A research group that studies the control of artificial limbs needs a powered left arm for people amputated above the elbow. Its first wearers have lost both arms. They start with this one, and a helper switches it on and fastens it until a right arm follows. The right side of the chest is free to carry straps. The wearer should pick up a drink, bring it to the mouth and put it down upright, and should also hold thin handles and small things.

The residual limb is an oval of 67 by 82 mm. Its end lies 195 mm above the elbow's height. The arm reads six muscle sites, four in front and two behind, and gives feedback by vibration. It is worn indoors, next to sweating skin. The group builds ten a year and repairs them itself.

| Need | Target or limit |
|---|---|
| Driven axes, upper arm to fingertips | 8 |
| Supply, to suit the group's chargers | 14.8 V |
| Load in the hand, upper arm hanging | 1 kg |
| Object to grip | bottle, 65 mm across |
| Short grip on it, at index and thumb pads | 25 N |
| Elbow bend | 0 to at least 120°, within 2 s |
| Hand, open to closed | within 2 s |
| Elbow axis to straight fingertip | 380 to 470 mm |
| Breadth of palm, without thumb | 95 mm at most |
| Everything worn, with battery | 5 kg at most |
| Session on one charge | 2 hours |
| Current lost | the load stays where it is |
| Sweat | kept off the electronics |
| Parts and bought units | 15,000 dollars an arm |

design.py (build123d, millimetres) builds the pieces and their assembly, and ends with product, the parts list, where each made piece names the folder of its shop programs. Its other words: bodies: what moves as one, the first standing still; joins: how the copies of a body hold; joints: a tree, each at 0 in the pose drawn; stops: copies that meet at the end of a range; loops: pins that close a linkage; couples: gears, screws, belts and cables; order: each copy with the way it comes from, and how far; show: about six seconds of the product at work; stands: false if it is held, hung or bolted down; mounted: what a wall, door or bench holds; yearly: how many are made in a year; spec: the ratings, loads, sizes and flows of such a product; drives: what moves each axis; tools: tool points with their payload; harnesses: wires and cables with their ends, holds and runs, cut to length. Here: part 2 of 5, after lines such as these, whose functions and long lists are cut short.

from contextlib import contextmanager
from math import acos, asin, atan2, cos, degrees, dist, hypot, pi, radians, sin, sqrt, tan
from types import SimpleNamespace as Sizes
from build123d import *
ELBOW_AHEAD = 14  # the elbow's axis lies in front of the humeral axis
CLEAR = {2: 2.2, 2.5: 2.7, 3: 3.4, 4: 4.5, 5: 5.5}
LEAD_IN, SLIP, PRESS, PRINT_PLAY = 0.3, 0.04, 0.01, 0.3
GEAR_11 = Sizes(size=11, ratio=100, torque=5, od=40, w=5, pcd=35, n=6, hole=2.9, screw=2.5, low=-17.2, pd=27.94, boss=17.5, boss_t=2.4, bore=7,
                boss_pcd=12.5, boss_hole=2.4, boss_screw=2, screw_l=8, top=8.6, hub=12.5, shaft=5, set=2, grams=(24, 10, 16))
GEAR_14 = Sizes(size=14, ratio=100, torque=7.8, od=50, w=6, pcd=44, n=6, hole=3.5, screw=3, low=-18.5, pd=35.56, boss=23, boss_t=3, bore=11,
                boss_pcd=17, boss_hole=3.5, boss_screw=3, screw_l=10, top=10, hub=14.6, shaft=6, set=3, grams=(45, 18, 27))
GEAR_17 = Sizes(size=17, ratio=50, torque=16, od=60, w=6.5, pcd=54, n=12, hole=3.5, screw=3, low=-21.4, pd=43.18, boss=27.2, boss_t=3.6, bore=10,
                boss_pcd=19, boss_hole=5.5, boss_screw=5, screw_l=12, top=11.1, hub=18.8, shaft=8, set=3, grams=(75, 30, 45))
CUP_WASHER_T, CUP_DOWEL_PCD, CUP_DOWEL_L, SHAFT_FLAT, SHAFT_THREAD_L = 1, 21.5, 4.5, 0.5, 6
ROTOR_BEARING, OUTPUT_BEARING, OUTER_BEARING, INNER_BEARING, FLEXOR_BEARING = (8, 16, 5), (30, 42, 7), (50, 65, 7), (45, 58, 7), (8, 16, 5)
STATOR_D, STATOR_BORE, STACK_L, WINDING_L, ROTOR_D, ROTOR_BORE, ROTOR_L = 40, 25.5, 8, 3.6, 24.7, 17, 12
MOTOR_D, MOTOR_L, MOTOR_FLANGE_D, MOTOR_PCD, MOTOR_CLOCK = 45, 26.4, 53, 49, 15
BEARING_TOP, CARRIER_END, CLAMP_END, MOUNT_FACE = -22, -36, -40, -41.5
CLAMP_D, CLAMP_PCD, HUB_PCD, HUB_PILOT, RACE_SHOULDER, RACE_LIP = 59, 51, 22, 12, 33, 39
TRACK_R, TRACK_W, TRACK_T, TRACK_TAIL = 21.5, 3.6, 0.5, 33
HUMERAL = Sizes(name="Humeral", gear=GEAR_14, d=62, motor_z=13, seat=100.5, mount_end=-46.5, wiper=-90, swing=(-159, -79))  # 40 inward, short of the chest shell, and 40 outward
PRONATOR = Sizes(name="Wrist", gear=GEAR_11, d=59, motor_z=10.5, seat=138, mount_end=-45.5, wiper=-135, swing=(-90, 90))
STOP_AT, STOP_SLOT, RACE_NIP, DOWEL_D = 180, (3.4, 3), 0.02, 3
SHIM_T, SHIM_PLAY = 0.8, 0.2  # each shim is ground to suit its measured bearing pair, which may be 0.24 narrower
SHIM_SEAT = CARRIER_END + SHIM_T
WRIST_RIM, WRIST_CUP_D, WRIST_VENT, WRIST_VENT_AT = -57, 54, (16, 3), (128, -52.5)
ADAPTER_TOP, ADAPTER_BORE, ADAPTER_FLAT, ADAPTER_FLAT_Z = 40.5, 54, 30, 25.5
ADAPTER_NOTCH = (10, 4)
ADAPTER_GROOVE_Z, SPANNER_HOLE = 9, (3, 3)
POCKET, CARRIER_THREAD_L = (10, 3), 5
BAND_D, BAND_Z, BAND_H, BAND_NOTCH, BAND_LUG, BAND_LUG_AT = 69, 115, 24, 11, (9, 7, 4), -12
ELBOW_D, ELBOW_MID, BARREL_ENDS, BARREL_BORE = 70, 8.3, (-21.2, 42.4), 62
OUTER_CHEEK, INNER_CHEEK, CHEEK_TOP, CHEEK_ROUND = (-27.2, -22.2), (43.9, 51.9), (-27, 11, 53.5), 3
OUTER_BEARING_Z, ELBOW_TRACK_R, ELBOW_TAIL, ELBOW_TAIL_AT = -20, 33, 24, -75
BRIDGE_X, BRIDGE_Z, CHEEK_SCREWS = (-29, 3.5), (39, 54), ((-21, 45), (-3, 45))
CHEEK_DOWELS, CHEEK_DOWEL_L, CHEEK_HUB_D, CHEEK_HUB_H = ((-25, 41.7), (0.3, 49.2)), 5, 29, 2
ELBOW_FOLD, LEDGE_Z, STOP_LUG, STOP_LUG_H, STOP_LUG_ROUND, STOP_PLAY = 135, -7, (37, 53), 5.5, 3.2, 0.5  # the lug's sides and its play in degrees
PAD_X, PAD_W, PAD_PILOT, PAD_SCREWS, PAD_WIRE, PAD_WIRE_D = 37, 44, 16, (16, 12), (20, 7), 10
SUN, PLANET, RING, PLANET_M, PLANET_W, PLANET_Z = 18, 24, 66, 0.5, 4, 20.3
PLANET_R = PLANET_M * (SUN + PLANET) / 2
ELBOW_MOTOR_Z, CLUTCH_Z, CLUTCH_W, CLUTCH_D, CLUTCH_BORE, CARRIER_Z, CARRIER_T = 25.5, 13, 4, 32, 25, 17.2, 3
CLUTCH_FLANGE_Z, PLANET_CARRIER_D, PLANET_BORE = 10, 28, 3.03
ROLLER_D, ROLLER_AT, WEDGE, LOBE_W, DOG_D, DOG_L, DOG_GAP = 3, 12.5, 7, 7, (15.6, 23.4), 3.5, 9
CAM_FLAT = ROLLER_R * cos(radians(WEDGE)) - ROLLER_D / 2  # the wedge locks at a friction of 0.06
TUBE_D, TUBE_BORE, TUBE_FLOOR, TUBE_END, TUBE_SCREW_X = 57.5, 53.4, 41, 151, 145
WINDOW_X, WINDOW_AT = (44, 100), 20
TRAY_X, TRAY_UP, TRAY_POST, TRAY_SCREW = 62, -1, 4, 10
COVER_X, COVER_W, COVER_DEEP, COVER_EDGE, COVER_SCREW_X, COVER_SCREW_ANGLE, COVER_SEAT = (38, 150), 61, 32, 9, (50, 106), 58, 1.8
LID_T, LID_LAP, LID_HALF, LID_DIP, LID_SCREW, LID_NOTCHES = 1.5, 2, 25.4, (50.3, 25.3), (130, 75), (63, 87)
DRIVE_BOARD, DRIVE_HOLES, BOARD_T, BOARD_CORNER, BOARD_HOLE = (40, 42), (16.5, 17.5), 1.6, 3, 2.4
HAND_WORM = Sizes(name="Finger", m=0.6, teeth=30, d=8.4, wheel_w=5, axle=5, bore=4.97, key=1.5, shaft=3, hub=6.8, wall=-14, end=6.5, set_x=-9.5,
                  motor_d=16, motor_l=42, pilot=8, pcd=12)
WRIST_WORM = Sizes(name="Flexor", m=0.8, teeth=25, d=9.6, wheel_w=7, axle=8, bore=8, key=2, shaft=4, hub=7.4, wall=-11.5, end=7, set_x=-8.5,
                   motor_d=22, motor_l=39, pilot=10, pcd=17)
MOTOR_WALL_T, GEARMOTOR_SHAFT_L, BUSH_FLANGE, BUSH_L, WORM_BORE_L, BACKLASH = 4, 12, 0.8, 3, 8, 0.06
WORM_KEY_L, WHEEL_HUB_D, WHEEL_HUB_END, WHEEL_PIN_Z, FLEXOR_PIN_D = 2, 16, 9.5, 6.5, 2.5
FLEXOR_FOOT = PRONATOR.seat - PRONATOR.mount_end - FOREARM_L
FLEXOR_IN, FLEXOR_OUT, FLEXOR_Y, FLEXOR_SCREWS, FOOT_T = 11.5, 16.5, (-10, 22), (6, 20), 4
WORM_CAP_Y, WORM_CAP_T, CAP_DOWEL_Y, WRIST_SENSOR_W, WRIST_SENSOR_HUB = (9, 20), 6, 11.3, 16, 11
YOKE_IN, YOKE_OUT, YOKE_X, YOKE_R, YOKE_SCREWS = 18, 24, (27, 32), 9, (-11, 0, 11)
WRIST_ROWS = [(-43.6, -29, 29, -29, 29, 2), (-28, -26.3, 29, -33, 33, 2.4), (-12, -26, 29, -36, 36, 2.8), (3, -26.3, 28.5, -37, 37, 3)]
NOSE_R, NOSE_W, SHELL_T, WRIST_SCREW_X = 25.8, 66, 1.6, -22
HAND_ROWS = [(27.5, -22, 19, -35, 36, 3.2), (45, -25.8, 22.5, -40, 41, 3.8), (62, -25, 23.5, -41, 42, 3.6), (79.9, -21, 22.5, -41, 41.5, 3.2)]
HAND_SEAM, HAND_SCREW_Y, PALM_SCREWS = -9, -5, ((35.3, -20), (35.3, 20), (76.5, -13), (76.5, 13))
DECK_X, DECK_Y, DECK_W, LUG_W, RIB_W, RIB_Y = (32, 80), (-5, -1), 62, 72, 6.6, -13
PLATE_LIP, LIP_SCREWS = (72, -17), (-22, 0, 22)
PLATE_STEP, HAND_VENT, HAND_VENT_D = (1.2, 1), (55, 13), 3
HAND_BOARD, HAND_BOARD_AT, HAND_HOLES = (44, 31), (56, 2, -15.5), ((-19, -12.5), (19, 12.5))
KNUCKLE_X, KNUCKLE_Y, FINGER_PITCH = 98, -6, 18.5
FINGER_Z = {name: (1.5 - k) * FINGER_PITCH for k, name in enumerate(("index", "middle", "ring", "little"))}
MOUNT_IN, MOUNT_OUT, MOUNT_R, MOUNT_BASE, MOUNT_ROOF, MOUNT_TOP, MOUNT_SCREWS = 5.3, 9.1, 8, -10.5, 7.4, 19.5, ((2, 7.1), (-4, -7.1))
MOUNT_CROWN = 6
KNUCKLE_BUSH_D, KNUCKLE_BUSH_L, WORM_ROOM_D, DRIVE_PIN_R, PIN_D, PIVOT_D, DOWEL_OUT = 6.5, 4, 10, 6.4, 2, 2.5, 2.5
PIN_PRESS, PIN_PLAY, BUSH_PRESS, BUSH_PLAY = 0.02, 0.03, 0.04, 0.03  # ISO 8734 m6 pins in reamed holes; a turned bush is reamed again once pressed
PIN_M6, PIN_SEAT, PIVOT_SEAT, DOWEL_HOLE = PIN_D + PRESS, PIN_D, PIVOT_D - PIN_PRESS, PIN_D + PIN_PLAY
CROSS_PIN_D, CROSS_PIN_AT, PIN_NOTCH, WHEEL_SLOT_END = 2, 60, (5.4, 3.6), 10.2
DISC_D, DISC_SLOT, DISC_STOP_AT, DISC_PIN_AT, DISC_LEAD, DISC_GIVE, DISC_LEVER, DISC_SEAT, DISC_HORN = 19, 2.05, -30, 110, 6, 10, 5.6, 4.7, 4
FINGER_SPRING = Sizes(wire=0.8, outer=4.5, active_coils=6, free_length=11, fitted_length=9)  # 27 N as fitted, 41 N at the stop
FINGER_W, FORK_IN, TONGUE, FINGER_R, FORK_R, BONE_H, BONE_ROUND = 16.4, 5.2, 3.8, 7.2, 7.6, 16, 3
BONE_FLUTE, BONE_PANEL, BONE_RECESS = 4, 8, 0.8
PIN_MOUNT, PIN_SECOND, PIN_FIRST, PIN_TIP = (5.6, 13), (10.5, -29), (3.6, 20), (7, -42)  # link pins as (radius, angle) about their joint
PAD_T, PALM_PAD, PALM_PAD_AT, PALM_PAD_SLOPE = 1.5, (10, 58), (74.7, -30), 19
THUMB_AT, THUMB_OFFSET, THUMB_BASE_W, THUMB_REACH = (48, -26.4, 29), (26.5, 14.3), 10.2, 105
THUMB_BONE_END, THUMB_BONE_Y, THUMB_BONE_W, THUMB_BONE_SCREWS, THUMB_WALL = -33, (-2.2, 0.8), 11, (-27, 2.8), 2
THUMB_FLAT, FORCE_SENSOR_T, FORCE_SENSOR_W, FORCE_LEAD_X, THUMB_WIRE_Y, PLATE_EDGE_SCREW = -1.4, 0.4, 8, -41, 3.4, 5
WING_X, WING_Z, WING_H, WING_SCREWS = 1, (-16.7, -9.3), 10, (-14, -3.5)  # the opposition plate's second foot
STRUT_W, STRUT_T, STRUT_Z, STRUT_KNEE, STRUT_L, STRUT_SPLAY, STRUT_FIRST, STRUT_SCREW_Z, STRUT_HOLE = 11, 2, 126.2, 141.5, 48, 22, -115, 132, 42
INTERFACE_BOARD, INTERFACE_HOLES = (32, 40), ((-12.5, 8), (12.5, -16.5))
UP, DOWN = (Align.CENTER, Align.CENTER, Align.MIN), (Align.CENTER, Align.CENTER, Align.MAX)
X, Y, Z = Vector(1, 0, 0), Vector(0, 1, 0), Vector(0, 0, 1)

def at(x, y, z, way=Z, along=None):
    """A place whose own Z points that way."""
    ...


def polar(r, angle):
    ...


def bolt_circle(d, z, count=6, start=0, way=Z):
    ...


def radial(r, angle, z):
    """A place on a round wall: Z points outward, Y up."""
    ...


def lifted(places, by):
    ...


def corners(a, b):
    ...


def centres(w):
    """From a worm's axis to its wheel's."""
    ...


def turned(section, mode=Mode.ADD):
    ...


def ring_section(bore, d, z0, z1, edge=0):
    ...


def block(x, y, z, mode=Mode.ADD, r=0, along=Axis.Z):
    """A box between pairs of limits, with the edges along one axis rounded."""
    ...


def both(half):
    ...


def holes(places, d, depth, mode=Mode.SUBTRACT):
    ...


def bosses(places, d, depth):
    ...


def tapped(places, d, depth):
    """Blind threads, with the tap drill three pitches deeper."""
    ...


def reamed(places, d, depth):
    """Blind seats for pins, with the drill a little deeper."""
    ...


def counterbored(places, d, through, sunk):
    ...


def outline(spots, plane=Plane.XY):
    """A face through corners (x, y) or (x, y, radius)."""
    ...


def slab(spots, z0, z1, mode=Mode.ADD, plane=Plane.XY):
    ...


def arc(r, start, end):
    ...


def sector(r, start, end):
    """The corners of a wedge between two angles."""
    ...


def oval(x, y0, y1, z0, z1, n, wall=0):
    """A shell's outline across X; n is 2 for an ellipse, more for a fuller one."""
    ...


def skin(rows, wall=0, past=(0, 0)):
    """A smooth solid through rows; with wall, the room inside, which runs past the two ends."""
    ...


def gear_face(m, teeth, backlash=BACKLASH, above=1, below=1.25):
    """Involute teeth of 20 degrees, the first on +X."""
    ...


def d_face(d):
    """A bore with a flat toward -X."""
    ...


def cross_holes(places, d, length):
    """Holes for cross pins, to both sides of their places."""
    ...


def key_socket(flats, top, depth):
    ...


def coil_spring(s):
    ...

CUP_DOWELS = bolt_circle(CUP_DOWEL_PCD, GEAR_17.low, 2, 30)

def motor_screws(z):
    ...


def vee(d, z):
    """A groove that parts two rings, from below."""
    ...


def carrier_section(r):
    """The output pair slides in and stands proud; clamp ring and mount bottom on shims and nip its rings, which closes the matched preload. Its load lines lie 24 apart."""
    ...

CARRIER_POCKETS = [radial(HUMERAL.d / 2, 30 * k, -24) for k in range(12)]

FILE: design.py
CARRIER_THREADS = [radial(TUBE_BORE / 2, 90 * k, PRONATOR.seat - TUBE_SCREW_X) for k in (-1, 0, 1)]


def make_humeral_carrier():
    with BuildPart() as carrier:
        turned(carrier_section(HUMERAL))
        tapped(bolt_circle(GEAR_14.pcd, 0), 3, 7)
        tapped(bolt_circle(CLAMP_PCD, SHIM_SEAT, 6, 30, -Z), 2.5, 5)
        holes(CARRIER_POCKETS, *POCKET)
    return carrier.part


def make_wrist_carrier():
    with BuildPart() as carrier:
        turned(carrier_section(PRONATOR))
        tapped(bolt_circle(GEAR_11.pcd, 0), 2.5, 6)
        tapped(motor_screws(PRONATOR.motor_z), 2, 6.5)
        tapped(bolt_circle(CLAMP_PCD, SHIM_SEAT, 6, 30, -Z), 2.5, 5)
        tapped(CARRIER_THREADS, 3, CARRIER_THREAD_L)
    return carrier.part


CLAMP_RING = [(RACE_LIP, CLAMP_END), (CLAMP_D, CLAMP_END, 0.5), (CLAMP_D, CARRIER_END, 0.5), (RACE_LIP, CARRIER_END)]
STOP_PIN = at(*polar(CLAMP_PCD / 2, STOP_AT), CARRIER_END)


def make_clamp_ring():
    with BuildPart() as ring:
        turned(CLAMP_RING)
        counterbored(bolt_circle(CLAMP_PCD, CLAMP_END, 6, 30, -Z), 2.5, CARRIER_END - CLAMP_END, 2.7)
        holes([STOP_PIN], DOWEL_D - PIN_PRESS, CARRIER_END - CLAMP_END)
    return ring.part


def shim(bore, d, pcd, screw):
    with BuildPart() as ring:
        turned(ring_section(bore + SHIM_PLAY, d, 0, SHIM_T))
        holes(bolt_circle(pcd, SHIM_T, 6, 30), CLEAR[screw], SHIM_T)
    return ring.part


def make_carrier_shim():
    return shim(OUTPUT_BEARING[1], CLAMP_D - 1, CLAMP_PCD, 2.5)


def make_hub_shim():
    return shim(HUB_PILOT, OUTPUT_BEARING[0] - 2 * SHIM_PLAY, HUB_PCD, 3)


def hub_section(r):
    g, journal, shoulder = r.gear, OUTPUT_BEARING[0] + PRESS / 2, BEARING_TOP - RACE_NIP
    return [(0, CARRIER_END + 5), (HUB_PILOT, CARRIER_END + 5), (HUB_PILOT, SHIM_SEAT, LEAD_IN), (journal, SHIM_SEAT, LEAD_IN), (journal, shoulder), (RACE_SHOULDER, shoulder),
            (RACE_SHOULDER, g.low - 1, LEAD_IN), (g.boss, g.low - 1), (g.boss, g.low), (g.bore - 0.02, g.low), (g.bore - 0.02, g.low + 2, LEAD_IN), (0, g.low + 2)]


def hub(r):
    with BuildPart() as part:
        turned(hub_section(r))
        tapped(bolt_circle(r.gear.boss_pcd, r.gear.low), r.gear.boss_screw, r.gear.boss_screw + 4)
        tapped(bolt_circle(HUB_PCD, SHIM_SEAT, 6, 30, -Z), 3, 6)
    return part.part


def make_humeral_hub():
    return hub(HUMERAL)


def make_wrist_hub():
    return hub(PRONATOR)


def mount_section(r):
    pilot = HUB_PILOT - SLIP
    toward_hub = [(r.d, MOUNT_FACE, 0.8), (RACE_SHOULDER, MOUNT_FACE), (RACE_SHOULDER, CARRIER_END), (pilot, CARRIER_END), (pilot, SHIM_SEAT + 3, LEAD_IN), (0, SHIM_SEAT + 3)]
    if r is HUMERAL:
        return [(0, r.mount_end - 2), (pilot, r.mount_end - 2, LEAD_IN), (pilot, r.mount_end), (r.d, r.mount_end, 0.8), *toward_hub]
    return [(0, r.mount_end), (WRIST_CUP_D, r.mount_end), (WRIST_CUP_D, WRIST_RIM, LEAD_IN), (r.d, WRIST_RIM, 0.5), *vee(r.d, -49), *toward_hub]


def stop_slot(r):
    """The clamp ring's pin runs in it, and meets its ends at the ends of the range."""
    with BuildSketch(Plane.XY.offset(MOUNT_FACE)) as slot:
        SlotArc(arc(CLAMP_PCD / 2, *(STOP_AT - a for a in r.swing)), STOP_SLOT[0])
    extrude(slot.sketch, STOP_SLOT[1], dir=-Z, mode=Mode.SUBTRACT)


def make_humeral_mount():
    with BuildPart() as mount:
        turned(mount_section(HUMERAL))
        stop_slot(HUMERAL)
        holes(bolt_circle(HUB_PCD, CARRIER_END, 6, 30), CLEAR[3], CARRIER_END - HUMERAL.mount_end)
        holes([at(*polar(TRACK_R, HUMERAL.wiper), MOUNT_FACE)], 3, MOUNT_FACE - HUMERAL.mount_end)
    return mount.part


def make_wrist_mount():
    with BuildPart() as disc:
        turned(mount_section(PRONATOR))
        stop_slot(PRONATOR)
        counterbored(bolt_circle(HUB_PCD, PRONATOR.mount_end, 6, 30, -Z), 3, CARRIER_END - PRONATOR.mount_end, 3.2)
        holes([at(*polar(TRACK_R, PRONATOR.wiper), MOUNT_FACE), *[at(x, y, MOUNT_FACE) for y, x in corners(*FLEXOR_SCREWS)]], 3, MOUNT_FACE - PRONATOR.mount_end)
    with BuildPart() as mount:  # turned so that the vent lies on +X
        add(disc.part.rotate(Axis.Z, -WRIST_VENT_AT[0]))
        with BuildSketch(Plane(radial(PRONATOR.d / 2, 0, WRIST_VENT_AT[1]))):
            SlotOverall(*WRIST_VENT)
        extrude(amount=-5, mode=Mode.SUBTRACT)
    return mount.part


STRUT_ANGLES = [STRUT_FIRST + 60 * k for k in range(6)]
ADAPTER_THREADS = [radial(ADAPTER_FLAT, 60 * k, STRUT_SCREW_Z - HUMERAL.seat) for k in range(6)]
SPANNER_HOLES = [radial(HUMERAL.d / 2, 30 + 60 * k, ADAPTER_GROOVE_Z) for k in range(6)]
SOCKET_ADAPTER = [(GEAR_14.od, 3.2, LEAD_IN), (HUMERAL.d, 3.2, 0.6), *vee(HUMERAL.d, ADAPTER_GROOVE_Z), (HUMERAL.d, ADAPTER_TOP, 0.5), (ADAPTER_BORE, ADAPTER_TOP, LEAD_IN),
                  (ADAPTER_BORE, HUMERAL.motor_z), (STATOR_D, HUMERAL.motor_z), (STATOR_D, 8.5), (37.5, 8.5), (37.5, GEAR_14.w), (GEAR_14.od, GEAR_14.w)]


def make_socket_adapter():
    with BuildPart() as adapter:
        turned(SOCKET_ADAPTER)
        counterbored(bolt_circle(GEAR_14.pcd, HUMERAL.motor_z), 3, HUMERAL.motor_z - GEAR_14.w, HUMERAL.motor_z - 8.5)
        holes(motor_screws(HUMERAL.motor_z), 2, HUMERAL.motor_z)
        holes(motor_screws(GEAR_14.w), 2.8, GEAR_14.w)  # the tap's way in
        for k in range(6):
            with Locations(radial(ADAPTER_FLAT, 60 * k, ADAPTER_FLAT_Z)):
                Box(20, 20, 2, align=(Align.CENTER, Align.MIN, Align.MIN), mode=Mode.SUBTRACT)
        holes(ADAPTER_THREADS, 3, 4)
        holes(SPANNER_HOLES, *SPANNER_HOLE)
        with Locations(Pos(0, 0, ADAPTER_TOP)), PolarLocations(ADAPTER_FLAT, 6, 30):  # the socket's lugs take the torque here
            Box(10, *ADAPTER_NOTCH, align=DOWN, mode=Mode.SUBTRACT)
    return adapter.part


def make_amber_band():
    with BuildPart() as band:
        turned([(HUMERAL.d + 0.3, 0), (BAND_D, 0, 1), (BAND_D, BAND_NOTCH - 1), (BAND_D - 2, BAND_NOTCH + 1), (BAND_D - 2, BAND_H, 0.8), (HUMERAL.d + 0.3, BAND_H)])
        with Locations(radial(BAND_D / 2 + 1, BAND_LUG_AT, BAND_NOTCH / 2)):
            Box(*BAND_LUG)
        with Locations(*[radial(ADAPTER_FLAT - 1, a, BAND_NOTCH) for a in STRUT_ANGLES]):
            Box(STRUT_W + 0.4, BAND_H, 8, align=(Align.CENTER, Align.MIN, Align.MIN), mode=Mode.SUBTRACT)
    return band.part


# ---- Elbow
# Each bearing is pressed into its seat and slides on its journal, up to a shoulder; dowels hold the cheeks in line and carry the torque.
OUTER_JOURNAL, OUTER_SEAT, INNER_SEAT = OUTER_BEARING[0] - PRESS, OUTER_BEARING[1] - 2 * PRESS, INNER_BEARING[1] - 2 * PRESS
BRIDGE_SIDES = (ELBOW_MID - INNER_CHEEK[0], ELBOW_MID - OUTER_CHEEK[1])
BRIDGE_DOWELS = [at(x, y, z, way) for x, z in CHEEK_DOWELS for y, way in zip(BRIDGE_SIDES, (-Y, Y))]
# A lug inside the barrel runs in a notch of the outer journal, and stops the elbow just past straight and just before the lid meets the humeral mount
JOURNAL_END = OUTER_BEARING_Z + OUTER_BEARING[2] + STOP_LUG_H
STOP_NOTCH = (STOP_LUG[0] - 90 - STOP_PLAY, STOP_LUG[1] - 90 + ELBOW_FOLD + STOP_PLAY)


def cheek_blank(faces, outer):
    back, front, top = CHEEK_TOP
    r = ELBOW_D / 2
    touch = [polar(r, degrees(atan2(top, x) + side * acos(r / dist((0, 0), (x, top))))) for x, side in ((back, 1), (front, -1))]
    with BuildPart() as blank:
        with BuildSketch(Plane.XY.offset(faces[0])) as side:
            with BuildLine():
                Polyline(touch[1], (front, top), (back, top), touch[0])
                ThreePointArc(touch[0], (0, -r), touch[1])
            make_face()
            fillet(side.vertices().group_by(Axis.Y)[-1], 5)
        extrude(amount=faces[1] - faces[0])
        fillet(blank.edges().group_by(Axis.Z)[outer], CHEEK_ROUND)
        holes([at(x, y, faces[1]) for x, y in CHEEK_SCREWS], CLEAR[4], faces[1] - faces[0])
        holes([at(x, y, faces[1]) for x, y in CHEEK_DOWELS], DOWEL_D + PRESS, faces[1] - faces[0])
    return blank.part


def make_outer_cheek():
    """Six M5 screws of class 12.9, tightened to 8 N m, hold the flexspline by friction up to 70 N m; two coiled pins key it besides,
    and give where its holes lie a few hundredths off the cheek's."""
    g, journal, w, face, hub_end = GEAR_17, OUTER_JOURNAL, OUTER_BEARING[2], OUTER_CHEEK[1], OUTER_CHEEK[0] - CHEEK_HUB_H
    with BuildPart() as cheek:
        add(cheek_blank(OUTER_CHEEK, 0))
        turned([(45, face), (journal + 4, face), (journal + 4, OUTER_BEARING_Z), (journal, OUTER_BEARING_Z), (journal, JOURNAL_END, LEAD_IN), (45, JOURNAL_END)])
        slab(sector(ELBOW_D, *STOP_NOTCH), OUTER_BEARING_Z + w, JOURNAL_END, Mode.SUBTRACT)
        turned([(0, face), (g.boss, face), (g.boss, g.low), (g.bore - 0.02, g.low), (g.bore - 0.02, g.low + 2, LEAD_IN), (0, g.low + 2)])
        turned([(0, hub_end), (CHEEK_HUB_D, hub_end, 1), (CHEEK_HUB_D, face), (0, face)])
        holes(bolt_circle(g.boss_pcd, g.low), g.boss_screw, g.low - hub_end)
        holes(CUP_DOWELS, DOWEL_D, g.low - hub_end)
        turned(ring_section(CHEEK_HUB_D, 44, OUTER_CHEEK[0], OUTER_CHEEK[0] + 1.5), Mode.SUBTRACT)
    return cheek.part


def make_inner_cheek():
    seat, w = INNER_SEAT, INNER_BEARING[2]
    with BuildPart() as cheek:
        add(cheek_blank(INNER_CHEEK, -1))
        holes([at(0, 0, INNER_CHEEK[0], -Z)], seat, w)
        holes([at(0, 0, INNER_CHEEK[1])], seat - 3.6, w)
        holes([at(0, ELBOW_TRACK_R, INNER_CHEEK[1])], 3, INNER_CHEEK[1] - INNER_CHEEK[0])
    return cheek.part


def make_elbow_bridge():
    sides, top = BRIDGE_SIDES, BRIDGE_Z[1]
    with BuildPart() as bridge:
        block(BRIDGE_X, sides, BRIDGE_Z)
        holes([at(-ELBOW_AHEAD, 0, top)], HUB_PILOT, top - BRIDGE_Z[0])
        counterbored([Pos(-ELBOW_AHEAD, 0, 0) * p for p in bolt_circle(HUB_PCD, BRIDGE_Z[0], 6, 30, -Z)], 3, top - BRIDGE_Z[0], top - BRIDGE_Z[0] - 4)
        tapped([at(x, y, z, way) for x, z in CHEEK_SCREWS for y, way in zip(sides, (-Y, Y))], 4, 9)
        reamed(BRIDGE_DOWELS, DOWEL_D - PIN_PRESS, CHEEK_DOWEL_L)
    return bridge.part


def make_elbow_barrel():
    (z0, z1), seat, w, g, lug_end = BARREL_ENDS, OUTER_SEAT, OUTER_BEARING[2], GEAR_17, LEDGE_Z - STOP_LUG_H
    with BuildPart() as barrel:
        with BuildSketch(Plane.XY.offset(z0)) as side:
            Circle(ELBOW_D / 2)
            Rectangle(PAD_X, PAD_W, align=(Align.MIN, Align.CENTER))
            fillet(side.vertices().filter_by_position(Axis.X, 20, 30), 12)
        extrude(amount=z1 - z0)
        turned([(0, z0), (seat, z0), (seat, OUTER_BEARING_Z + w), (seat - 4, OUTER_BEARING_Z + w), (seat - 4, lug_end), (46, lug_end), (46, 0), (g.od, 0), (g.od, 12),
                (BARREL_BORE, 12), (BARREL_BORE, z1), (0, z1)], Mode.SUBTRACT)
        with BuildSketch(Plane.XY.offset(lug_end)) as pocket:
            Circle(seat / 2 - 3)
            Polygon(*sector(ELBOW_D, *STOP_LUG), align=None, mode=Mode.SUBTRACT)
            fillet(pocket.vertices().sort_by(Axis.Y)[-2:], STOP_LUG_ROUND)
        extrude(amount=STOP_LUG_H, mode=Mode.SUBTRACT)
        holes(bolt_circle(g.pcd, 0, g.n), 3, -LEDGE_Z)
        holes([at(PAD_X, 0, ELBOW_MID, X)], PAD_PILOT, 3)
        holes([at(PAD_X, -PAD_WIRE[1], ELBOW_MID + PAD_WIRE[0], X)], PAD_WIRE_D, 10)
        holes([at(PAD_X, y, ELBOW_MID + z, X) for y, z in corners(*PAD_SCREWS) if z > 0], 4, 13)
        tapped([at(PAD_X, y, ELBOW_MID + z, X) for y, z in corners(*PAD_SCREWS) if z < 0], 4, 7)
    return barrel.part


CAM_SEAT, CAM_JOURNAL = ROTOR_BEARING[1] - PRESS, ROTOR_BEARING[0] - PRESS / 2
CLUTCH_HOUSING = [(45, GEAR_17.w), (GEAR_17.od - SLIP, GEAR_17.w, LEAD_IN), (GEAR_17.od - SLIP, CLUTCH_FLANGE_Z), (MOTOR_FLANGE_D, CLUTCH_FLANGE_Z), (MOTOR_FLANGE_D, ELBOW_MOTOR_Z),
                  (STATOR_D, ELBOW_MOTOR_Z, LEAD_IN), (STATOR_D, PLANET_Z + 0.2), (CLUTCH_D, PLANET_Z + 0.2, 1.4), (CLUTCH_D, CLUTCH_Z), (CAM_SEAT, CLUTCH_Z, LEAD_IN),
                  (CAM_SEAT, CLUTCH_Z - ROTOR_BEARING[2]), (13.6, CLUTCH_Z - ROTOR_BEARING[2]), (13.6, GEAR_17.w + 0.6), (45, GEAR_17.w + 0.6)]
CLUTCH_RING_D = CLUTCH_D - 0.02
CAM_END, CAM_FLAT_END, CAM_TOP = GEAR_17.w - 0.1 - GEAR_17.top, 1, CARRIER_Z + CARRIER_T - 0.3
CAM_JOURNALS = [(GEAR_17.shaft - 0.02, CAM_END, 7.5), (CAM_JOURNAL, 7.5, CLUTCH_Z), (4 - SLIP, CARRIER_Z - 0.1, CAM_TOP)]
RING_GEAR = ring_section(0, STATOR_D - SLIP, 0, PLANET_W, LEAD_IN)


def clutch_cam_section(stock):
    (nose, _, step_z), (journal, _, _), (pilot, face, _) = ((d + stock, low, high) for d, low, high in CAM_JOURNALS)
    end = [(journal, CAM_END, LEAD_IN)] if stock else [(nose, CAM_END, LEAD_IN), (nose, step_z), (journal, step_z)]
    return [(0, CAM_END), *end, (journal, CLUTCH_Z), (10.4, CLUTCH_Z), (10.4, CLUTCH_Z + 0.4),
            (20.5, CLUTCH_Z + 0.4), (20.5, face), (pilot, face), (pilot, CAM_TOP, LEAD_IN), (0, CAM_TOP)]


def make_clutch_housing():
    with BuildPart() as housing:
        turned(CLUTCH_HOUSING)
        holes(bolt_circle(GEAR_17.pcd, CLUTCH_FLANGE_Z, GEAR_17.n), CLEAR[3], 4)
        holes(bolt_circle(GEAR_17.pcd, ELBOW_MOTOR_Z, GEAR_17.n), 8, ELBOW_MOTOR_Z - CLUTCH_FLANGE_Z)
        tapped(motor_screws(ELBOW_MOTOR_Z), 2, 6.5)
    return housing.part


def make_clutch_ring():
    with BuildPart() as ring:
        turned(ring_section(CLUTCH_BORE, CLUTCH_RING_D, 0, CLUTCH_W, 0.2))
    return ring.part


def make_clutch_cam(stock=0):
    """Two flats on each lobe wedge its rollers against the ring, one for each way that the load can turn."""
    half, tilt = LOBE_W / 2, radians(ROLLER_AT - WEDGE)
    ridge = (CAM_FLAT + stock / 2) / cos(tilt)
    with BuildPart() as cam:
        turned(clutch_cam_section(stock))
        with BuildSketch(Plane.XY.offset(CLUTCH_Z + 0.4)) as lobes:
            Circle(6)
            with PolarLocations(0, 3):
                Polygon((0, -half), (ridge - half * tan(tilt), -half), (ridge, 0), (ridge - half * tan(tilt), half), (0, half), align=None)
            fillet([v for v in lobes.vertices() if Vector(v).length < 6.1], 3)
            star = lobes.face()
            Circle(CLUTCH_BORE / 2)
            add(star, mode=Mode.SUBTRACT)
        extrude(amount=CLUTCH_W, mode=Mode.SUBTRACT)
        block((GEAR_17.shaft / 2 - SHAFT_FLAT, 5), both(4), (CAM_END, CAM_FLAT_END), Mode.SUBTRACT)
        tapped([at(0, 0, CAM_END, -Z)], 2.5, SHAFT_THREAD_L)
    return cam.part


PLANET_CARRIER = [(0, 0), (DOG_D[0], 0), (DOG_D[0], -DOG_L), (DOG_D[1], -DOG_L, 0.2), (DOG_D[1], 0), (PLANET_CARRIER_D, 0, 0.2), (PLANET_CARRIER_D, CARRIER_T, 0.2), (0, CARRIER_T)]


def make_planet_carrier():
    """Each of three dogs first pushes a roller 0.6 out of its wedge, then bears on the side of the cam's lobe."""
    with BuildPart() as carrier:
        turned(PLANET_CARRIER)
        with PolarLocations(0, 3, 60):
            Box(PLANET_CARRIER_D, DOG_GAP, DOG_L, align=(Align.MIN, Align.CENTER, Align.MAX), mode=Mode.SUBTRACT)
        Hole(2)
        holes(bolt_circle(2 * PLANET_R, CARRIER_T, 3), 3 - PIN_PRESS, CARRIER_T + DOG_L)
    return carrier.part


def make_sun_gear():
    with BuildPart() as gear:
        extrude(gear_face(PLANET_M, SUN), PLANET_W, dir=Z)
        extrude(d_face(4), PLANET_W, dir=Z, mode=Mode.SUBTRACT)
    return gear.part


def make_planet_gear():
    with BuildPart() as gear:
        extrude(gear_face(PLANET_M, PLANET), PLANET_W, dir=Z)
        Hole(PLANET_BORE / 2)
    return gear.part


def ring_gear_bore():
    return gear_face(PLANET_M, RING, -BACKLASH, 1.25, 0.8).rotate(Axis.Z, 180 / RING)


def make_ring_gear():
    with BuildPart() as gear:
        turned(RING_GEAR)
        extrude(ring_gear_bore(), PLANET_W, dir=Z, mode=Mode.SUBTRACT)
    return gear.part


# ---- Forearm: Z runs toward the wrist, X to the underside
TUBE_SCREWS = [radial(TUBE_D / 2, a, TUBE_SCREW_X) for a in (90, 180, 270)]
TRAY_SCREWS = [radial(TUBE_D / 2, a, TRAY_X + z) for a in both(90) for z in both(TRAY_SCREW)]
COVER_SCREWS = [radial(TUBE_D / 2, a, z) for a in both(COVER_SCREW_ANGLE) for z in COVER_SCREW_X]
LID_SCREWS = [radial(TUBE_D / 2, a, LID_SCREW[1]) for a in both(LID_SCREW[0])]
FOREARM_TUBE = [(0, PAD_X - 2), (PAD_PILOT - SLIP, PAD_X - 2, LEAD_IN), (PAD_PILOT - SLIP, PAD_X), (TUBE_D, PAD_X, 1), (TUBE_D, TUBE_END, LEAD_IN), (TUBE_BORE, TUBE_END, LEAD_IN),
                (TUBE_BORE, TUBE_FLOOR), (0, TUBE_FLOOR)]


def make_forearm_frame():
    with BuildPart() as frame:
        turned(FOREARM_TUBE)
        for side in (1, -1):
            block((side * 10, side * TUBE_D), both(WINDOW_AT), WINDOW_X, Mode.SUBTRACT, 6, Axis.X)
        holes([at(x, y, TUBE_FLOOR) for x, y in corners(*PAD_SCREWS)], CLEAR[4], TUBE_FLOOR - PAD_X)
        holes([at(PAD_WIRE[1], -PAD_WIRE[0], TUBE_FLOOR)], PAD_WIRE_D, TUBE_FLOOR - PAD_X)
        holes(TUBE_SCREWS, CLEAR[3], 3)
        holes(TRAY_SCREWS, BOARD_HOLE, 3)
        holes(COVER_SCREWS + LID_SCREWS, 2, 3)
    return frame.part


def make_forearm_cover():
    r = COVER_W / 2

    def trough(wall):
        return [(COVER_EDGE, wall - r), (COVER_DEEP - 9, wall - r + 4, 14), (COVER_DEEP - wall, wall / 2 - 15, 8), (COVER_DEEP - wall, 15 - wall / 2, 8),
                (COVER_DEEP - 9, r - 4 - wall, 14), (COVER_EDGE, r - wall)]
    with BuildPart() as cover:
        slab(trough(0), *COVER_X)
        chamfer(cover.edges().filter_by(Plane.XY).filter_by_position(Axis.X, COVER_EDGE + 1, 50), 0.8)
        with BuildPart(mode=Mode.SUBTRACT):
            slab(trough(2), WINDOW_X[0], WINDOW_X[1])
            block((0, COVER_DEEP), both(WINDOW_AT), WINDOW_X, Mode.INTERSECT)
        Cylinder(TUBE_D / 2, COVER_X[1], align=UP, mode=Mode.SUBTRACT)
        holes(lifted(COVER_SCREWS, 7), 2.5, 8)
        holes(lifted(COVER_SCREWS, 7), 4.4, 7 - COVER_SEAT)
    return cover.part


def make_forearm_lid():
    """A clear lid over the upper board, dished where the folded elbow brings the humeral mount close."""
    r, (x, low) = TUBE_D / 2, LID_DIP

    def dish(wall):
        return [(wall - low - 12, x - 12.5 - wall), (wall - low, x - 0.5 - wall), (wall - low, x + 0.5 + wall), (wall - low - 12, x + 12.5 + wall)]
    with BuildPart() as lid:
        block((-TUBE_D, 0), both(LID_HALF), (WINDOW_X[0] + PRINT_PLAY, WINDOW_X[1] + LID_LAP), r=6, along=Axis.X)
        Cylinder(r, TUBE_END, align=UP, mode=Mode.SUBTRACT)
        with BuildPart():
            slab(dish(LID_T), *both(WINDOW_AT), plane=Plane.XZ)
            block((-TUBE_D, 0), both(WINDOW_AT - PRINT_PLAY), (WINDOW_X[0] + PRINT_PLAY, WINDOW_X[1]), Mode.INTERSECT, 6, Axis.X)
        Cylinder(r + LID_T, TUBE_END, align=UP, mode=Mode.INTERSECT)
        slab(dish(0), *both(TUBE_D), Mode.SUBTRACT, Plane.XZ)
        block((-TUBE_D, -r - 0.2), both(TUBE_D), (0, x), Mode.SUBTRACT)
        for z in LID_NOTCHES:  # the two bus cables, and at the end the sensor's leads
            block((-TUBE_D, 0), (WINDOW_AT - 5.5, TUBE_D), (z - 3, z + 3), Mode.SUBTRACT, 2.8, Axis.X)
        block((-TUBE_D, 0), (7, 10), (WINDOW_X[1] - 3, TUBE_END), Mode.SUBTRACT, 1.4, Axis.X)
        holes(lifted(LID_SCREWS, LID_T), 2.5, 2 * LID_T)
    return lid.part


def make_board_tray():
    half = DRIVE_BOARD[0] / 2
    posts = [at(TRAY_POST - TRAY_UP, y, z, X) for z, y in corners(*DRIVE_HOLES)]
    with BuildPart() as tray:
        block((-TRAY_UP - 0.8, 0.8 - TRAY_UP), both(TUBE_D / 2), both(half))
        for side in (1, -1):
            block(both(5), (side * (DRIVE_BOARD[1] / 2 + 0.5), side * TUBE_D / 2), both(half))
        bosses(posts, 5.4, 2 * TRAY_POST)
        Cylinder(TUBE_BORE / 2 - PRINT_PLAY, 2 * half, mode=Mode.INTERSECT)
        holes(posts, 2.4, 2 * TRAY_POST)
        holes([Pos(0, 0, -TRAY_X) * p for p in TRAY_SCREWS], 1.7, 8)
    return tray.part


def board(size, screws):
    with BuildPart() as laminate:
        block(both(size[0] / 2), both(size[1] / 2), (0, BOARD_T), r=BOARD_CORNER)
        holes([at(x, y, BOARD_T) for x, y in screws], BOARD_HOLE, BOARD_T)
    return laminate.part


def make_drive_board():
    return board(DRIVE_BOARD, corners(*DRIVE_HOLES))


def make_hand_board():
    return board(HAND_BOARD, HAND_HOLES)


def make_interface_board():
    return board(INTERFACE_BOARD, INTERFACE_HOLES)


# ---- Worm drives
def worm_section(w, stock=0):
    back, front, tip, journal = w.wall + BUSH_FLANGE + 0.05, w.end - BUSH_FLANGE - 0.05, w.d + 2 * w.m, w.shaft - 0.01 + stock
    return [(0, back), (w.hub, back, 0.2), (w.hub, -front), (tip, 1 - front), (tip, front - 1.4), (w.hub, front - 0.4), (w.hub, front), (journal, front),
            (journal, w.end + BUSH_L, LEAD_IN), (0, w.end + BUSH_L)]


def worm(w):
    """One start, right-handed; it runs in MoS2 grease, and with its thrust face it holds the load without current.
    A hex key in the journal's end winds it back by hand."""
    lead, slope, root, out = pi * w.m, tan(radians(20)), w.d / 2 - 1.2 * w.m, w.d / 2 + 1.15 * w.m
    gap = [(r, side * (lead / 4 + (r - w.d / 2) * slope)) for r, side in ((root, -1), (out, -1), (out, 1), (root, 1))]
    groove = Solid.sweep(outline(gap, Plane.XZ).face(), Edge.make_helix(lead, lead, w.d / 2), is_frenet=True)
    back = worm_section(w)[0][1]
    with BuildPart() as part:
        turned(worm_section(w))
        for k in range(-4, 4):
            add(groove.moved(Pos(0, 0, (k + 0.25) * lead) * Rot(0, 0, 90)), mode=Mode.SUBTRACT)
        holes([at(0, 0, back, -Z)], w.shaft + 0.02, WORM_BORE_L)
        holes([at(0, 0, back, -Z)], w.shaft - 0.2, WORM_BORE_L + 1)
        holes([radial(w.hub / 2, 0, w.set_x)], 2, w.hub)
        key_socket(w.key, w.end + BUSH_L, WORM_KEY_L)
        holes([at(0, 0, w.end + BUSH_L)], w.key - 0.1, WORM_KEY_L + 0.5)
    return part.part


def make_finger_worm():
    return worm(HAND_WORM)

def make_flexor_worm():
    return worm(WRIST_WORM)


def worm_bush_section(w):
    d = w.shaft + 2
    return [(0, -BUSH_L), (d + BUSH_PRESS, -BUSH_L, 0.2), (d + BUSH_PRESS, 0), (d + 2, 0), (d + 2, BUSH_FLANGE, 0.2), (0, BUSH_FLANGE)]


def worm_bush(w):
    with BuildPart() as bush:
        turned(worm_bush_section(w))
        Hole((w.shaft + BUSH_PLAY) / 2)
    return bush.part


def make_finger_worm_bush():
    return worm_bush(HAND_WORM)


def make_flexor_worm_bush():
    return worm_bush(WRIST_WORM)


def wheel_d(w):
    """Over the horns of the throat."""
    return w.m * (w.teeth + 3)


def wheel_section(w):
    d, (low, high) = wheel_d(w), both(w.wheel_w / 2)
    top = [(WHEEL_HUB_D, high), (WHEEL_HUB_D, WHEEL_HUB_END, LEAD_IN), (0, WHEEL_HUB_END)] if w is WRIST_WORM else [(0, high)]
    return [(0, low), (d, low), (d, high), *top]


def throat_r(w):
    return w.d / 2 - w.m


FINGER_CROSS_PIN, DISC_CROSS_PIN, FLEXOR_CROSS_PIN = radial(0, CROSS_PIN_AT, 0), radial(0, DISC_PIN_AT, 0), at(0, 0, WHEEL_PIN_Z, -Y)
YOKE_PINS = [at(0, 0, z, -Y) for z in both((YOKE_IN + YOKE_OUT) / 2)]
LONG_AXLE_PINS = [Pos(0, 0, FINGER_PITCH) * Rot(0, 0, DISC_LEAD) * FINGER_CROSS_PIN, DISC_CROSS_PIN, Pos(0, 0, -FINGER_PITCH) * DISC_CROSS_PIN]


def tooth_gap(w, z):
    """What the worm's thread sweeps out of its wheel at that height, where it meshes like a rack with curved flanks."""
    r, slope = w.m * w.teeth / 2, tan(radians(20))
    floor, tip = (sqrt((w.d / 2 + k * w.m) ** 2 - z ** 2) for k in (1.25, 1))
    root = throat_r(w) - w.m / 2

    def flank(reach, side):
        """reach: from the worm's axis toward the wheel's."""
        radius, rise = hypot(reach, z), w.d / 2 - reach
        along = side * (pi * w.m / 4 + BACKLASH / 2 + (w.d / 2 - radius) * slope) + w.m / 2 * atan2(z, reach)
        touch = 0 if reach == floor else -rise / (side * slope * reach / radius + w.m / 2 * z / radius ** 2)
        return Vector(r + rise, touch, z).rotate(Axis.Z, degrees((along - touch) / r))
    left, right = ([flank(tip + (root - tip) * k / 4, side) for k in range(5)] for side in (1, -1))
    corners = [right[0], flank(floor, -1), flank(floor, 1), left[0]]
    return Wire([Edge.make_spline(left, parameters=range(5)), Edge.make_line(left[-1], right[-1]), Edge.make_spline(right[::-1], parameters=range(5)),
                 *map(Edge.make_line, corners, corners[1:])])


def worm_wheel(w):
    """Drawn bronze. Its throat wraps the worm, so that two teeth bear along lines across the whole face."""
    gap = Solid.make_loft([tooth_gap(w, k * (w.wheel_w + 0.2) / 4) for k in range(-2, 3)])
    with BuildPart() as wheel:
        turned(wheel_section(w))
        Torus(centres(w), throat_r(w), mode=Mode.SUBTRACT)
        with PolarLocations(0, w.teeth, 180 / w.teeth):
            add(gap, mode=Mode.SUBTRACT)
        if w is HAND_WORM:
            holes([at(DRIVE_PIN_R, 0, w.wheel_w)], DOWEL_HOLE, 2 * w.wheel_w)
            cross_holes([FINGER_CROSS_PIN], CROSS_PIN_D, wheel_d(w))  # through two teeth that never mesh
        else:
            cross_holes([FLEXOR_CROSS_PIN], FLEXOR_PIN_D, WHEEL_HUB_D + 1)
        Hole(w.bore / 2)
    return wheel.part


def make_finger_wheel():
    return worm_wheel(HAND_WORM)


def make_flexor_wheel():
    return worm_wheel(WRIST_WORM)


def motor_face(w):
    """Where a worm's gear motor stands: Z along the worm, X away from the wheel."""
    return at(w.wall - MOTOR_WALL_T, centres(w), 0, X, Y)


def motor_seat(w, place=Location()):
    face = place * motor_face(w)
    holes([face * at(0, 0, 0, -Z)], w.pilot, 1)
    holes([face * at(0, 0, 0, -Z)], w.shaft + 2, MOTOR_WALL_T)
    counterbored([face * p for p in bolt_circle(w.pcd, MOTOR_WALL_T + 2, 2, 90)], 2, MOTOR_WALL_T + 2, 4.1)


# A short axle is pressed into its wheel; the others slide in and are pinned. The flexor's is a g6 seat for its bearings.
# Every cross pin lies in a through hole. A wheel's pin shears just before its teeth yield: at 8.7 N m in the fingers, 17.5 N m in the wrist.
AXLES = {"short": (HAND_WORM.axle - 0.01, 2 * MOUNT_OUT), "long": (HAND_WORM.axle - 0.05, 2 * (MOUNT_OUT + FINGER_PITCH)), "flexor": (WRIST_WORM.axle - 0.01, 2 * YOKE_OUT)}


def axle(d, length, pins=(), pin_d=0):
    with BuildPart() as shaft:
        turned(ring_section(0, d, *both(length / 2), LEAD_IN))
        if pins:
            cross_holes(pins, pin_d, 2 * d)
    return shaft.part


def make_short_axle():
    return axle(*AXLES["short"])


def make_long_axle():
    return axle(*AXLES["long"], LONG_AXLE_PINS, CROSS_PIN_D)


def make_flexor_axle():
    return axle(*AXLES["flexor"], [FLEXOR_CROSS_PIN, *YOKE_PINS], FLEXOR_PIN_D)


# ---- Wrist flexor
WALL_MID = (FLEXOR_IN + FLEXOR_OUT) / 2
FOOT_SCREWS = [at(FLEXOR_FOOT + FOOT_T, y, z, X) for y, z in corners(*FLEXOR_SCREWS)]
CAP_SCREWS = [at(WRIST_WORM.end, centres(WRIST_WORM), z, X) for z in both(WALL_MID)]
CAP_DOWELS = [at(WRIST_WORM.end, CAP_DOWEL_Y, z, X) for z in both(WALL_MID)]
WRIST_SHELL_SCREWS = {side: [at(WRIST_SCREW_X, FLEXOR_Y[side > 0], z, Y * side) for z in both(WALL_MID)] for side in (1, -1)}


def make_flexor_frame():
    w, (low, high) = WRIST_WORM, FLEXOR_Y
    with BuildPart() as frame:
        slab([(FLEXOR_FOOT, low), (-low, low, 9.9), (-low, 3), (w.end, WORM_CAP_Y[0] - 2, 5.2), (w.end, high), (-30, high), (FLEXOR_FOOT + FOOT_T, -low), (FLEXOR_FOOT, -low)], *both(FLEXOR_OUT))
        with BuildSketch(Plane.YZ.offset(FLEXOR_FOOT)):  # the feet centre in the mount's cup
            Circle(WRIST_CUP_D / 2 - 0.15)
            Rectangle(-2 * low, WRIST_CUP_D, mode=Mode.INTERSECT)
        extrude(amount=FOOT_T)
        block((FLEXOR_FOOT, w.wall - MOTOR_WALL_T), both(30), both(FLEXOR_IN), Mode.SUBTRACT)
        holes([at(w.wall - MOTOR_WALL_T - 2.2, 30, z, Y) for z in both(FLEXOR_IN - 2.2)], 6.6, 60)  # relieved corners for the motor
        block((w.wall, 30), both(30), both(FLEXOR_IN), Mode.SUBTRACT, 3.3, Axis.Y)
        Hole(FLEXOR_BEARING[1] / 2)
        motor_seat(w)
        holes(FOOT_SCREWS, CLEAR[3], FOOT_T)
        tapped(CAP_SCREWS, 2.5, 5.5)
        reamed(CAP_DOWELS, PIN_SEAT, 6 - DOWEL_OUT)
        tapped(WRIST_SHELL_SCREWS[1] + WRIST_SHELL_SCREWS[-1], 2.5, 5)
    return frame.part


def make_worm_cap():
    w = WRIST_WORM
    with BuildPart() as cap:
        block((w.end, w.end + WORM_CAP_T), WORM_CAP_Y, both(FLEXOR_OUT + 0.4), r=2, along=Axis.X)
        holes([at(w.end, centres(w), 0, -X)], w.shaft + 2, WORM_CAP_T)
        holes(lifted(CAP_SCREWS, WORM_CAP_T), CLEAR[2.5], WORM_CAP_T)
        holes(lifted(CAP_DOWELS, WORM_CAP_T), DOWEL_HOLE, WORM_CAP_T)
    return cap.part


YOKE_BOLTS = [at(YOKE_X[0], (RIB_Y + DECK_Y[1]) / 2, z, -X) for z in YOKE_SCREWS]


def make_wrist_yoke():
    with BuildPart() as yoke:
        slab([(-YOKE_R, -YOKE_R, YOKE_R - 1), (12, -YOKE_R, 20), (YOKE_X[0], RIB_Y), (YOKE_X[1], RIB_Y), (YOKE_X[1], DECK_Y[1]), (YOKE_X[0], DECK_Y[1] + 3), (8, YOKE_R, 20),
              (-YOKE_R, YOKE_R, YOKE_R - 1)], *both(YOKE_OUT))
        block((-20, YOKE_X[0]), both(20), both(YOKE_IN), Mode.SUBTRACT, 3.2, Axis.Y)
        Hole(WRIST_WORM.axle / 2)
        counterbored(YOKE_BOLTS, 3, YOKE_X[1] - YOKE_X[0], 3)
        cross_holes(YOKE_PINS, FLEXOR_PIN_D, 2 * YOKE_R)
    return yoke.part


def nose(wall):
    r, half = NOSE_R - wall, NOSE_W / 2 - wall
    return Solid.revolve(outline([(0, -half), (-r, -half, 15 - wall), (-r, half, 15 - wall), (0, half)], Plane.XZ).face(), 360, Axis.Z)


def wrist_shell(side):
    screws = WRIST_SHELL_SCREWS[side]
    with BuildPart() as shell:
        add(skin(WRIST_ROWS))
        add(nose(0) & Solid.make_box(40, 80, 80, Plane((2, -40, -40))))
        with BuildPart(mode=Mode.SUBTRACT):
            add(skin(WRIST_ROWS, SHELL_T, (0.2, -SHELL_T)))
            add(nose(SHELL_T) & Solid.make_box(40, 80, 80, Plane((0, -40, -40))))
            holes(lifted(screws, 20), 8, 20)
        block(both(60), (0.1 * side, -60 * side), both(60), Mode.SUBTRACT)
        for z in ((YOKE_IN - 1.1, YOKE_OUT + 0.6), (-YOKE_OUT - 4.7, 1.1 - YOKE_IN)):  # slots for the swing of the yoke and its cable
            slab([(-17, -40), (40, -40), (40, 40), (13, 40), (-8, 2)], *z, Mode.SUBTRACT)
        block((-60, WRIST_SCREW_X), both(3), (-45, -20), Mode.SUBTRACT, 2.5)  # the cable's way in
        holes(lifted(screws, 25), 2.9, 26)
        holes(lifted(screws, 25), 5.2, 23)
        holes([motor_face(WRIST_WORM)], WRIST_WORM.motor_d + 1, WRIST_WORM.motor_l)
    return shell.part


def make_wrist_back_shell():
    return wrist_shell(1)


def make_wrist_palm_shell():
    return wrist_shell(-1)


# ---- Hand
KNUCKLES = {name: Pos(KNUCKLE_X, KNUCKLE_Y, z) for name, z in FINGER_Z.items()}
THUMB_ROOT = at(*THUMB_AT, -X, Z)
PLATE_TOP = DECK_Y[0] - THUMB_AT[1]
MOUNT_BOLTS = [at(HAND_WORM.wall, y, z, -X) for y, z in MOUNT_SCREWS]
MOUNT_DOWELS = [at(HAND_WORM.wall, y, -z, -X) for y, z in MOUNT_SCREWS]
EDGE_BOLTS = [at(HAND_WORM.wall - MOTOR_WALL_T / 2, PLATE_TOP, z, Y) for z in both(PLATE_EDGE_SCREW)]
BONE_BOLTS = [at(THUMB_BONE_SCREWS[0], THUMB_BONE_Y[0], z, -Y) for z in both(THUMB_BONE_SCREWS[1])]
WING_BOLTS = [at(x, PLATE_TOP, sum(WING_Z) / 2, Y) for x in WING_SCREWS]
LIP_BOLTS = [at(DECK_X[1] - RIB_W / 2, RIB_Y, z, -Y) for z in LIP_SCREWS]
BACK_BOLTS = [at(x, HAND_SCREW_Y, side * w / 2, Z * side) for x, w in ((DECK_X[0] + RIB_W / 2, DECK_W), (DECK_X[1] - RIB_W / 2 - 1, LUG_W)) for side in (1, -1)]
PALM_BOLTS = [at(x, RIB_Y if x < PLATE_LIP[0] else PLATE_LIP[1], z, -Y) for x, z in PALM_SCREWS]
HAND_BOARD_PLACE = at(*HAND_BOARD_AT, Y, X)
HAND_POSTS = [HAND_BOARD_PLACE * Pos(x, y, 0) for x, y in HAND_HOLES]
PALM_PAD_PLACE = Pos(*PALM_PAD_AT, 0) * Rot(0, 0, PALM_PAD_SLOPE) * at(0, 0, 0, -Y, X)


def make_palm_frame():
    with BuildPart() as frame:
        block(DECK_X, (RIB_Y, DECK_Y[1]), both(DECK_W / 2))
        block((DECK_X[0] + RIB_W, PLATE_LIP[0]), (RIB_Y, DECK_Y[0]), both(DECK_W), Mode.SUBTRACT)
        block((PLATE_LIP[0], DECK_X[1]), (HAND_SEAM, DECK_Y[1]), both(LUG_W / 2))
        bosses(HAND_POSTS, 5, HAND_BOARD_AT[1] - DECK_Y[1])
        tapped(HAND_POSTS, 2, 5.5)
        tapped([p * Pos(0, 0, YOKE_X[0] - YOKE_X[1]) for p in YOKE_BOLTS], 3, RIB_W + 0.4)
        tapped(LIP_BOLTS, 3, 7)
        tapped(BACK_BOLTS + PALM_BOLTS[:2], 2.5, 5)
        counterbored([THUMB_ROOT * p for p in lifted(EDGE_BOLTS, 4)], 2, 4, 2.1)
        counterbored([THUMB_ROOT * p for p in lifted(WING_BOLTS, 4)], 3, 4, 1.8)
    return frame.part


def make_knuckle_plate():
    x = DECK_X[1]
    with BuildPart() as plate:
        extrude(Face(oval(x, *HAND_ROWS[-1][1:])), MOTOR_WALL_T - PLATE_STEP[1], dir=X)
        extrude(Face(oval(x, *HAND_ROWS[-1][1:], PLATE_STEP[0])), MOTOR_WALL_T, dir=X)
        block((PLATE_LIP[0], x), (PLATE_LIP[1], RIB_Y), both(26))
        for name, place in KNUCKLES.items():
            counterbored([place * p for p in lifted(MOUNT_BOLTS, MOTOR_WALL_T)], 2, MOTOR_WALL_T, 2.1)
            holes([place * p for p in lifted(MOUNT_DOWELS, MOTOR_WALL_T)], PIN_SEAT, MOTOR_WALL_T)
            if name in ("index", "middle"):
                motor_seat(HAND_WORM, place)
        holes(lifted(LIP_BOLTS, 4), CLEAR[3], 4)
        holes(PALM_BOLTS[2:], 2.5, 4)
    return plate.part


def motor_plate():
    with BuildPart() as plate:
        block((HAND_WORM.wall - MOTOR_WALL_T, HAND_WORM.wall), (-MOUNT_R, PLATE_TOP), both(MOUNT_OUT))
        motor_seat(HAND_WORM)
        holes(lifted(MOUNT_BOLTS, MOTOR_WALL_T), CLEAR[2], MOTOR_WALL_T)
        holes(lifted(MOUNT_DOWELS, MOTOR_WALL_T), PIN_SEAT, MOTOR_WALL_T)
        holes(EDGE_BOLTS, 2, 4.6)
    return plate.part


def make_thumb_plate():
    """Its bone reaches into the shell behind the pad, and takes the grip past the motor."""
    with BuildPart() as plate:
        add(motor_plate())
        block((THUMB_BONE_END, HAND_WORM.wall - MOTOR_WALL_T), THUMB_BONE_Y, both(THUMB_BONE_W / 2), r=1, along=Axis.X)
        holes(BONE_BOLTS, 2.5, THUMB_BONE_Y[1] - THUMB_BONE_Y[0])
    return plate.part


def make_opposition_plate():
    """An angle that stands on the deck with four screws, and carries the whole thumb."""
    back, foot = HAND_WORM.wall - MOTOR_WALL_T, PLATE_TOP - WING_H
    with BuildPart() as plate:
        add(motor_plate())
        slab([(PLATE_TOP, -MOUNT_OUT + 0.5), (PLATE_TOP, WING_Z[0]), (foot, WING_Z[0]), (foot, -MOUNT_OUT, 5), (5, -MOUNT_OUT), (5, -MOUNT_OUT + 0.5)], back, HAND_WORM.wall, plane=Plane.YZ)
        block((back, WING_X), (foot, PLATE_TOP), WING_Z)
        tapped(WING_BOLTS, 3, 6.7)
    return plate.part


def knuckle_mount(driven):
    """A driven one houses its worm in a closed bore. Its fork's roof stops the digit a degree past open: there the encoder is zeroed."""
    w, r = HAND_WORM, MOUNT_R
    front = w.end + BUSH_L
    with BuildPart() as mount:
        if driven:
            slab([(w.wall, -r), (front, -r, front), (front, MOUNT_TOP, 2), (w.wall, MOUNT_TOP)], *both(MOUNT_OUT))
            block((w.wall, front), (-r - MOUNT_CROWN, MOUNT_TOP), both(MOUNT_OUT), Mode.INTERSECT, MOUNT_CROWN, Axis.X)
            block((MOUNT_BASE, 2 * front), (-r, MOUNT_ROOF), both(MOUNT_IN), Mode.SUBTRACT, 2.7, Axis.Y)
            block((w.wall, 0), (-r, PIN_NOTCH[1] - r), both(PIN_NOTCH[0] / 2), Mode.SUBTRACT)  # the cross pin is driven out this way
            block((MOUNT_BASE, r), (0, r + 1.4), both(2.8), Mode.SUBTRACT, 2.7, Axis.Y)  # the wheel reaches up to the worm
            holes([at(w.wall, centres(w), 0, -X)], WORM_ROOM_D, w.end - w.wall)
            holes([at(front, centres(w), 0, X)], w.shaft + 2, BUSH_L)
            holes([at(w.set_x, MOUNT_TOP, 0, Y)], CLEAR[2.5], 3)  # for the set screw, and for grease
        else:
            slab([(w.wall, -r), (r, -r, r - 0.1), (r, r, r - 0.1), (-4, r, 6), (w.wall, r + 5)], *both(MOUNT_OUT))
            block((MOUNT_BASE, front), both(MOUNT_TOP), both(MOUNT_IN), Mode.SUBTRACT)
        Hole(KNUCKLE_BUSH_D / 2)
        tapped(MOUNT_BOLTS, 2, 5)
        reamed(MOUNT_DOWELS, DOWEL_HOLE, DOWEL_OUT + 0.5)
        holes([at(*polar(*PIN_MOUNT), -MOUNT_IN)], PIVOT_SEAT, MOUNT_OUT - MOUNT_IN)
    return mount.part


def make_worm_knuckle():
    return knuckle_mount(True)


def make_plain_knuckle():
    return knuckle_mount(False)


KNUCKLE_BUSH = ring_section(0, KNUCKLE_BUSH_D + BUSH_PRESS, 0, KNUCKLE_BUSH_L, 0.15)


def make_knuckle_bush():
    with BuildPart() as bush:
        turned(KNUCKLE_BUSH)
        Hole((HAND_WORM.axle + BUSH_PLAY) / 2)
    return bush.part


DRIVE_DISC = ring_section(0, DISC_D, *both(HAND_WORM.wheel_w / 2), LEAD_IN)
FINGER_SPRING_AT = at(WHEEL_SLOT_END - FINGER_SPRING.fitted_length, DISC_LEVER, 0, X)


def make_drive_disc():
    """Pinned to the axle, it pushes the ring or little finger through a coil spring. These fingers run 6 degrees ahead of the middle one and give way
    as each settles. The finger's pin runs in a slot, whose ends take all load beyond 10 degrees (0.23 N m), and all load on the finger's back."""
    half = HAND_WORM.wheel_w / 2
    with BuildPart() as disc:
        turned(DRIVE_DISC)
        with BuildSketch():
            SlotArc(arc(DRIVE_PIN_R, DISC_STOP_AT, DISC_STOP_AT + DISC_GIVE), DISC_SLOT)
        extrude(amount=half, both=True, mode=Mode.SUBTRACT)
        with Locations(Pos(FINGER_SPRING_AT.position)):
            Box(DISC_D, DISC_SEAT, 2 * half, align=(Align.MIN, Align.CENTER, Align.CENTER), mode=Mode.SUBTRACT)
        block((DISC_HORN, DISC_D), (DISC_LEVER, DISC_D), both(half), Mode.SUBTRACT)
        Hole(HAND_WORM.bore / 2)
        cross_holes([DISC_CROSS_PIN], CROSS_PIN_D, DISC_D)
    return disc.part


def make_finger_spring():
    return coil_spring(FINGER_SPRING)


FINGERTIP_HOLES = [(0, 0, PIVOT_D + PIN_PLAY), (*polar(*PIN_TIP), PIN_D - PIN_PLAY)]


def first_phalanx(f):
    length, r, half = f.first, FINGER_R, FINGER_W / 2
    with BuildPart() as bone:
        slab([(-r, -r, r - 0.1), (length + r, -r, r - 0.1), (length + r, r, r - 0.1), (-r, r, r - 0.1)], -TONGUE, MOUNT_IN - 0.2)
        with BuildPart():
            block((0, length), both(BONE_H / 2), both(half), r=BONE_ROUND, along=Axis.X)
            slab([(11.5, -r), (13.5, -BONE_H / 2), (length - 10, -BONE_H / 2), (length - 8, -r), (length - 7, r), (length - 9, BONE_H / 2), (13.5, BONE_H / 2), (11.5, r)],
                 -half, half, Mode.INTERSECT)
        for z in ((TONGUE, 10), (-10, -TONGUE)):  # room for the second phalanx
            slab([(length - 10.5, -10), (length + 10, -10), (length + 10, 10), (length - 6.5, 10)], *z, Mode.SUBTRACT)
        slab([(0, -10), (length, -10), (length, -0.2), (0, 8.8)], -10, -TONGUE, Mode.SUBTRACT)  # the link runs in the open
        block((-r, WHEEL_SLOT_END), both(r), both(HAND_WORM.wheel_w / 2 + 0.1), Mode.SUBTRACT)
        block((15, length - 10.5), (BONE_H / 2 - BONE_RECESS, BONE_H), both(BONE_FLUTE / 2), Mode.SUBTRACT, 1.8, Axis.Y)
        holes([at(0, 0, half)], HAND_WORM.axle, FINGER_W)
        holes([at(length, 0, half)], PIVOT_D + PIN_PLAY, FINGER_W)
        holes([*[at(*polar(DRIVE_PIN_R, a), half) for a in (0, DISC_STOP_AT)], Pos(length, 0, 0) * at(*polar(*PIN_FIRST), half)], PIN_SEAT, FINGER_W)
    return bone.part


def second_phalanx(f):
    length, r, half = f.second, FORK_R, FINGER_W / 2
    with BuildPart() as bone:
        with BuildSketch():
            with Locations((length / 2, 0)):
                SlotCenterToCenter(length, 2 * r)
        extrude(amount=half, both=True)
        fillet(bone.edges().filter_by(Plane.XY), 2)
        block((-r, length + r), (-r, 4.8), both(FORK_IN), Mode.SUBTRACT)
        for ends in ((-r, 6.4), (length - 6.4, length + r)):
            block(ends, both(r), both(FORK_IN), Mode.SUBTRACT)
        block((8.4, length - 8.4), (r - BONE_RECESS, 2 * r), both(BONE_PANEL / 2), Mode.SUBTRACT, 1.8, Axis.Y)
        holes([at(0, 0, half), at(length, 0, half), at(*polar(*PIN_SECOND), half)], PIVOT_SEAT, FINGER_W)
    return bone.part


def under(seat):
    """The room that a pad may take."""
    return Solid.extrude(outline(seat, Plane.XY.offset(-20)).face(), 40 * Z)
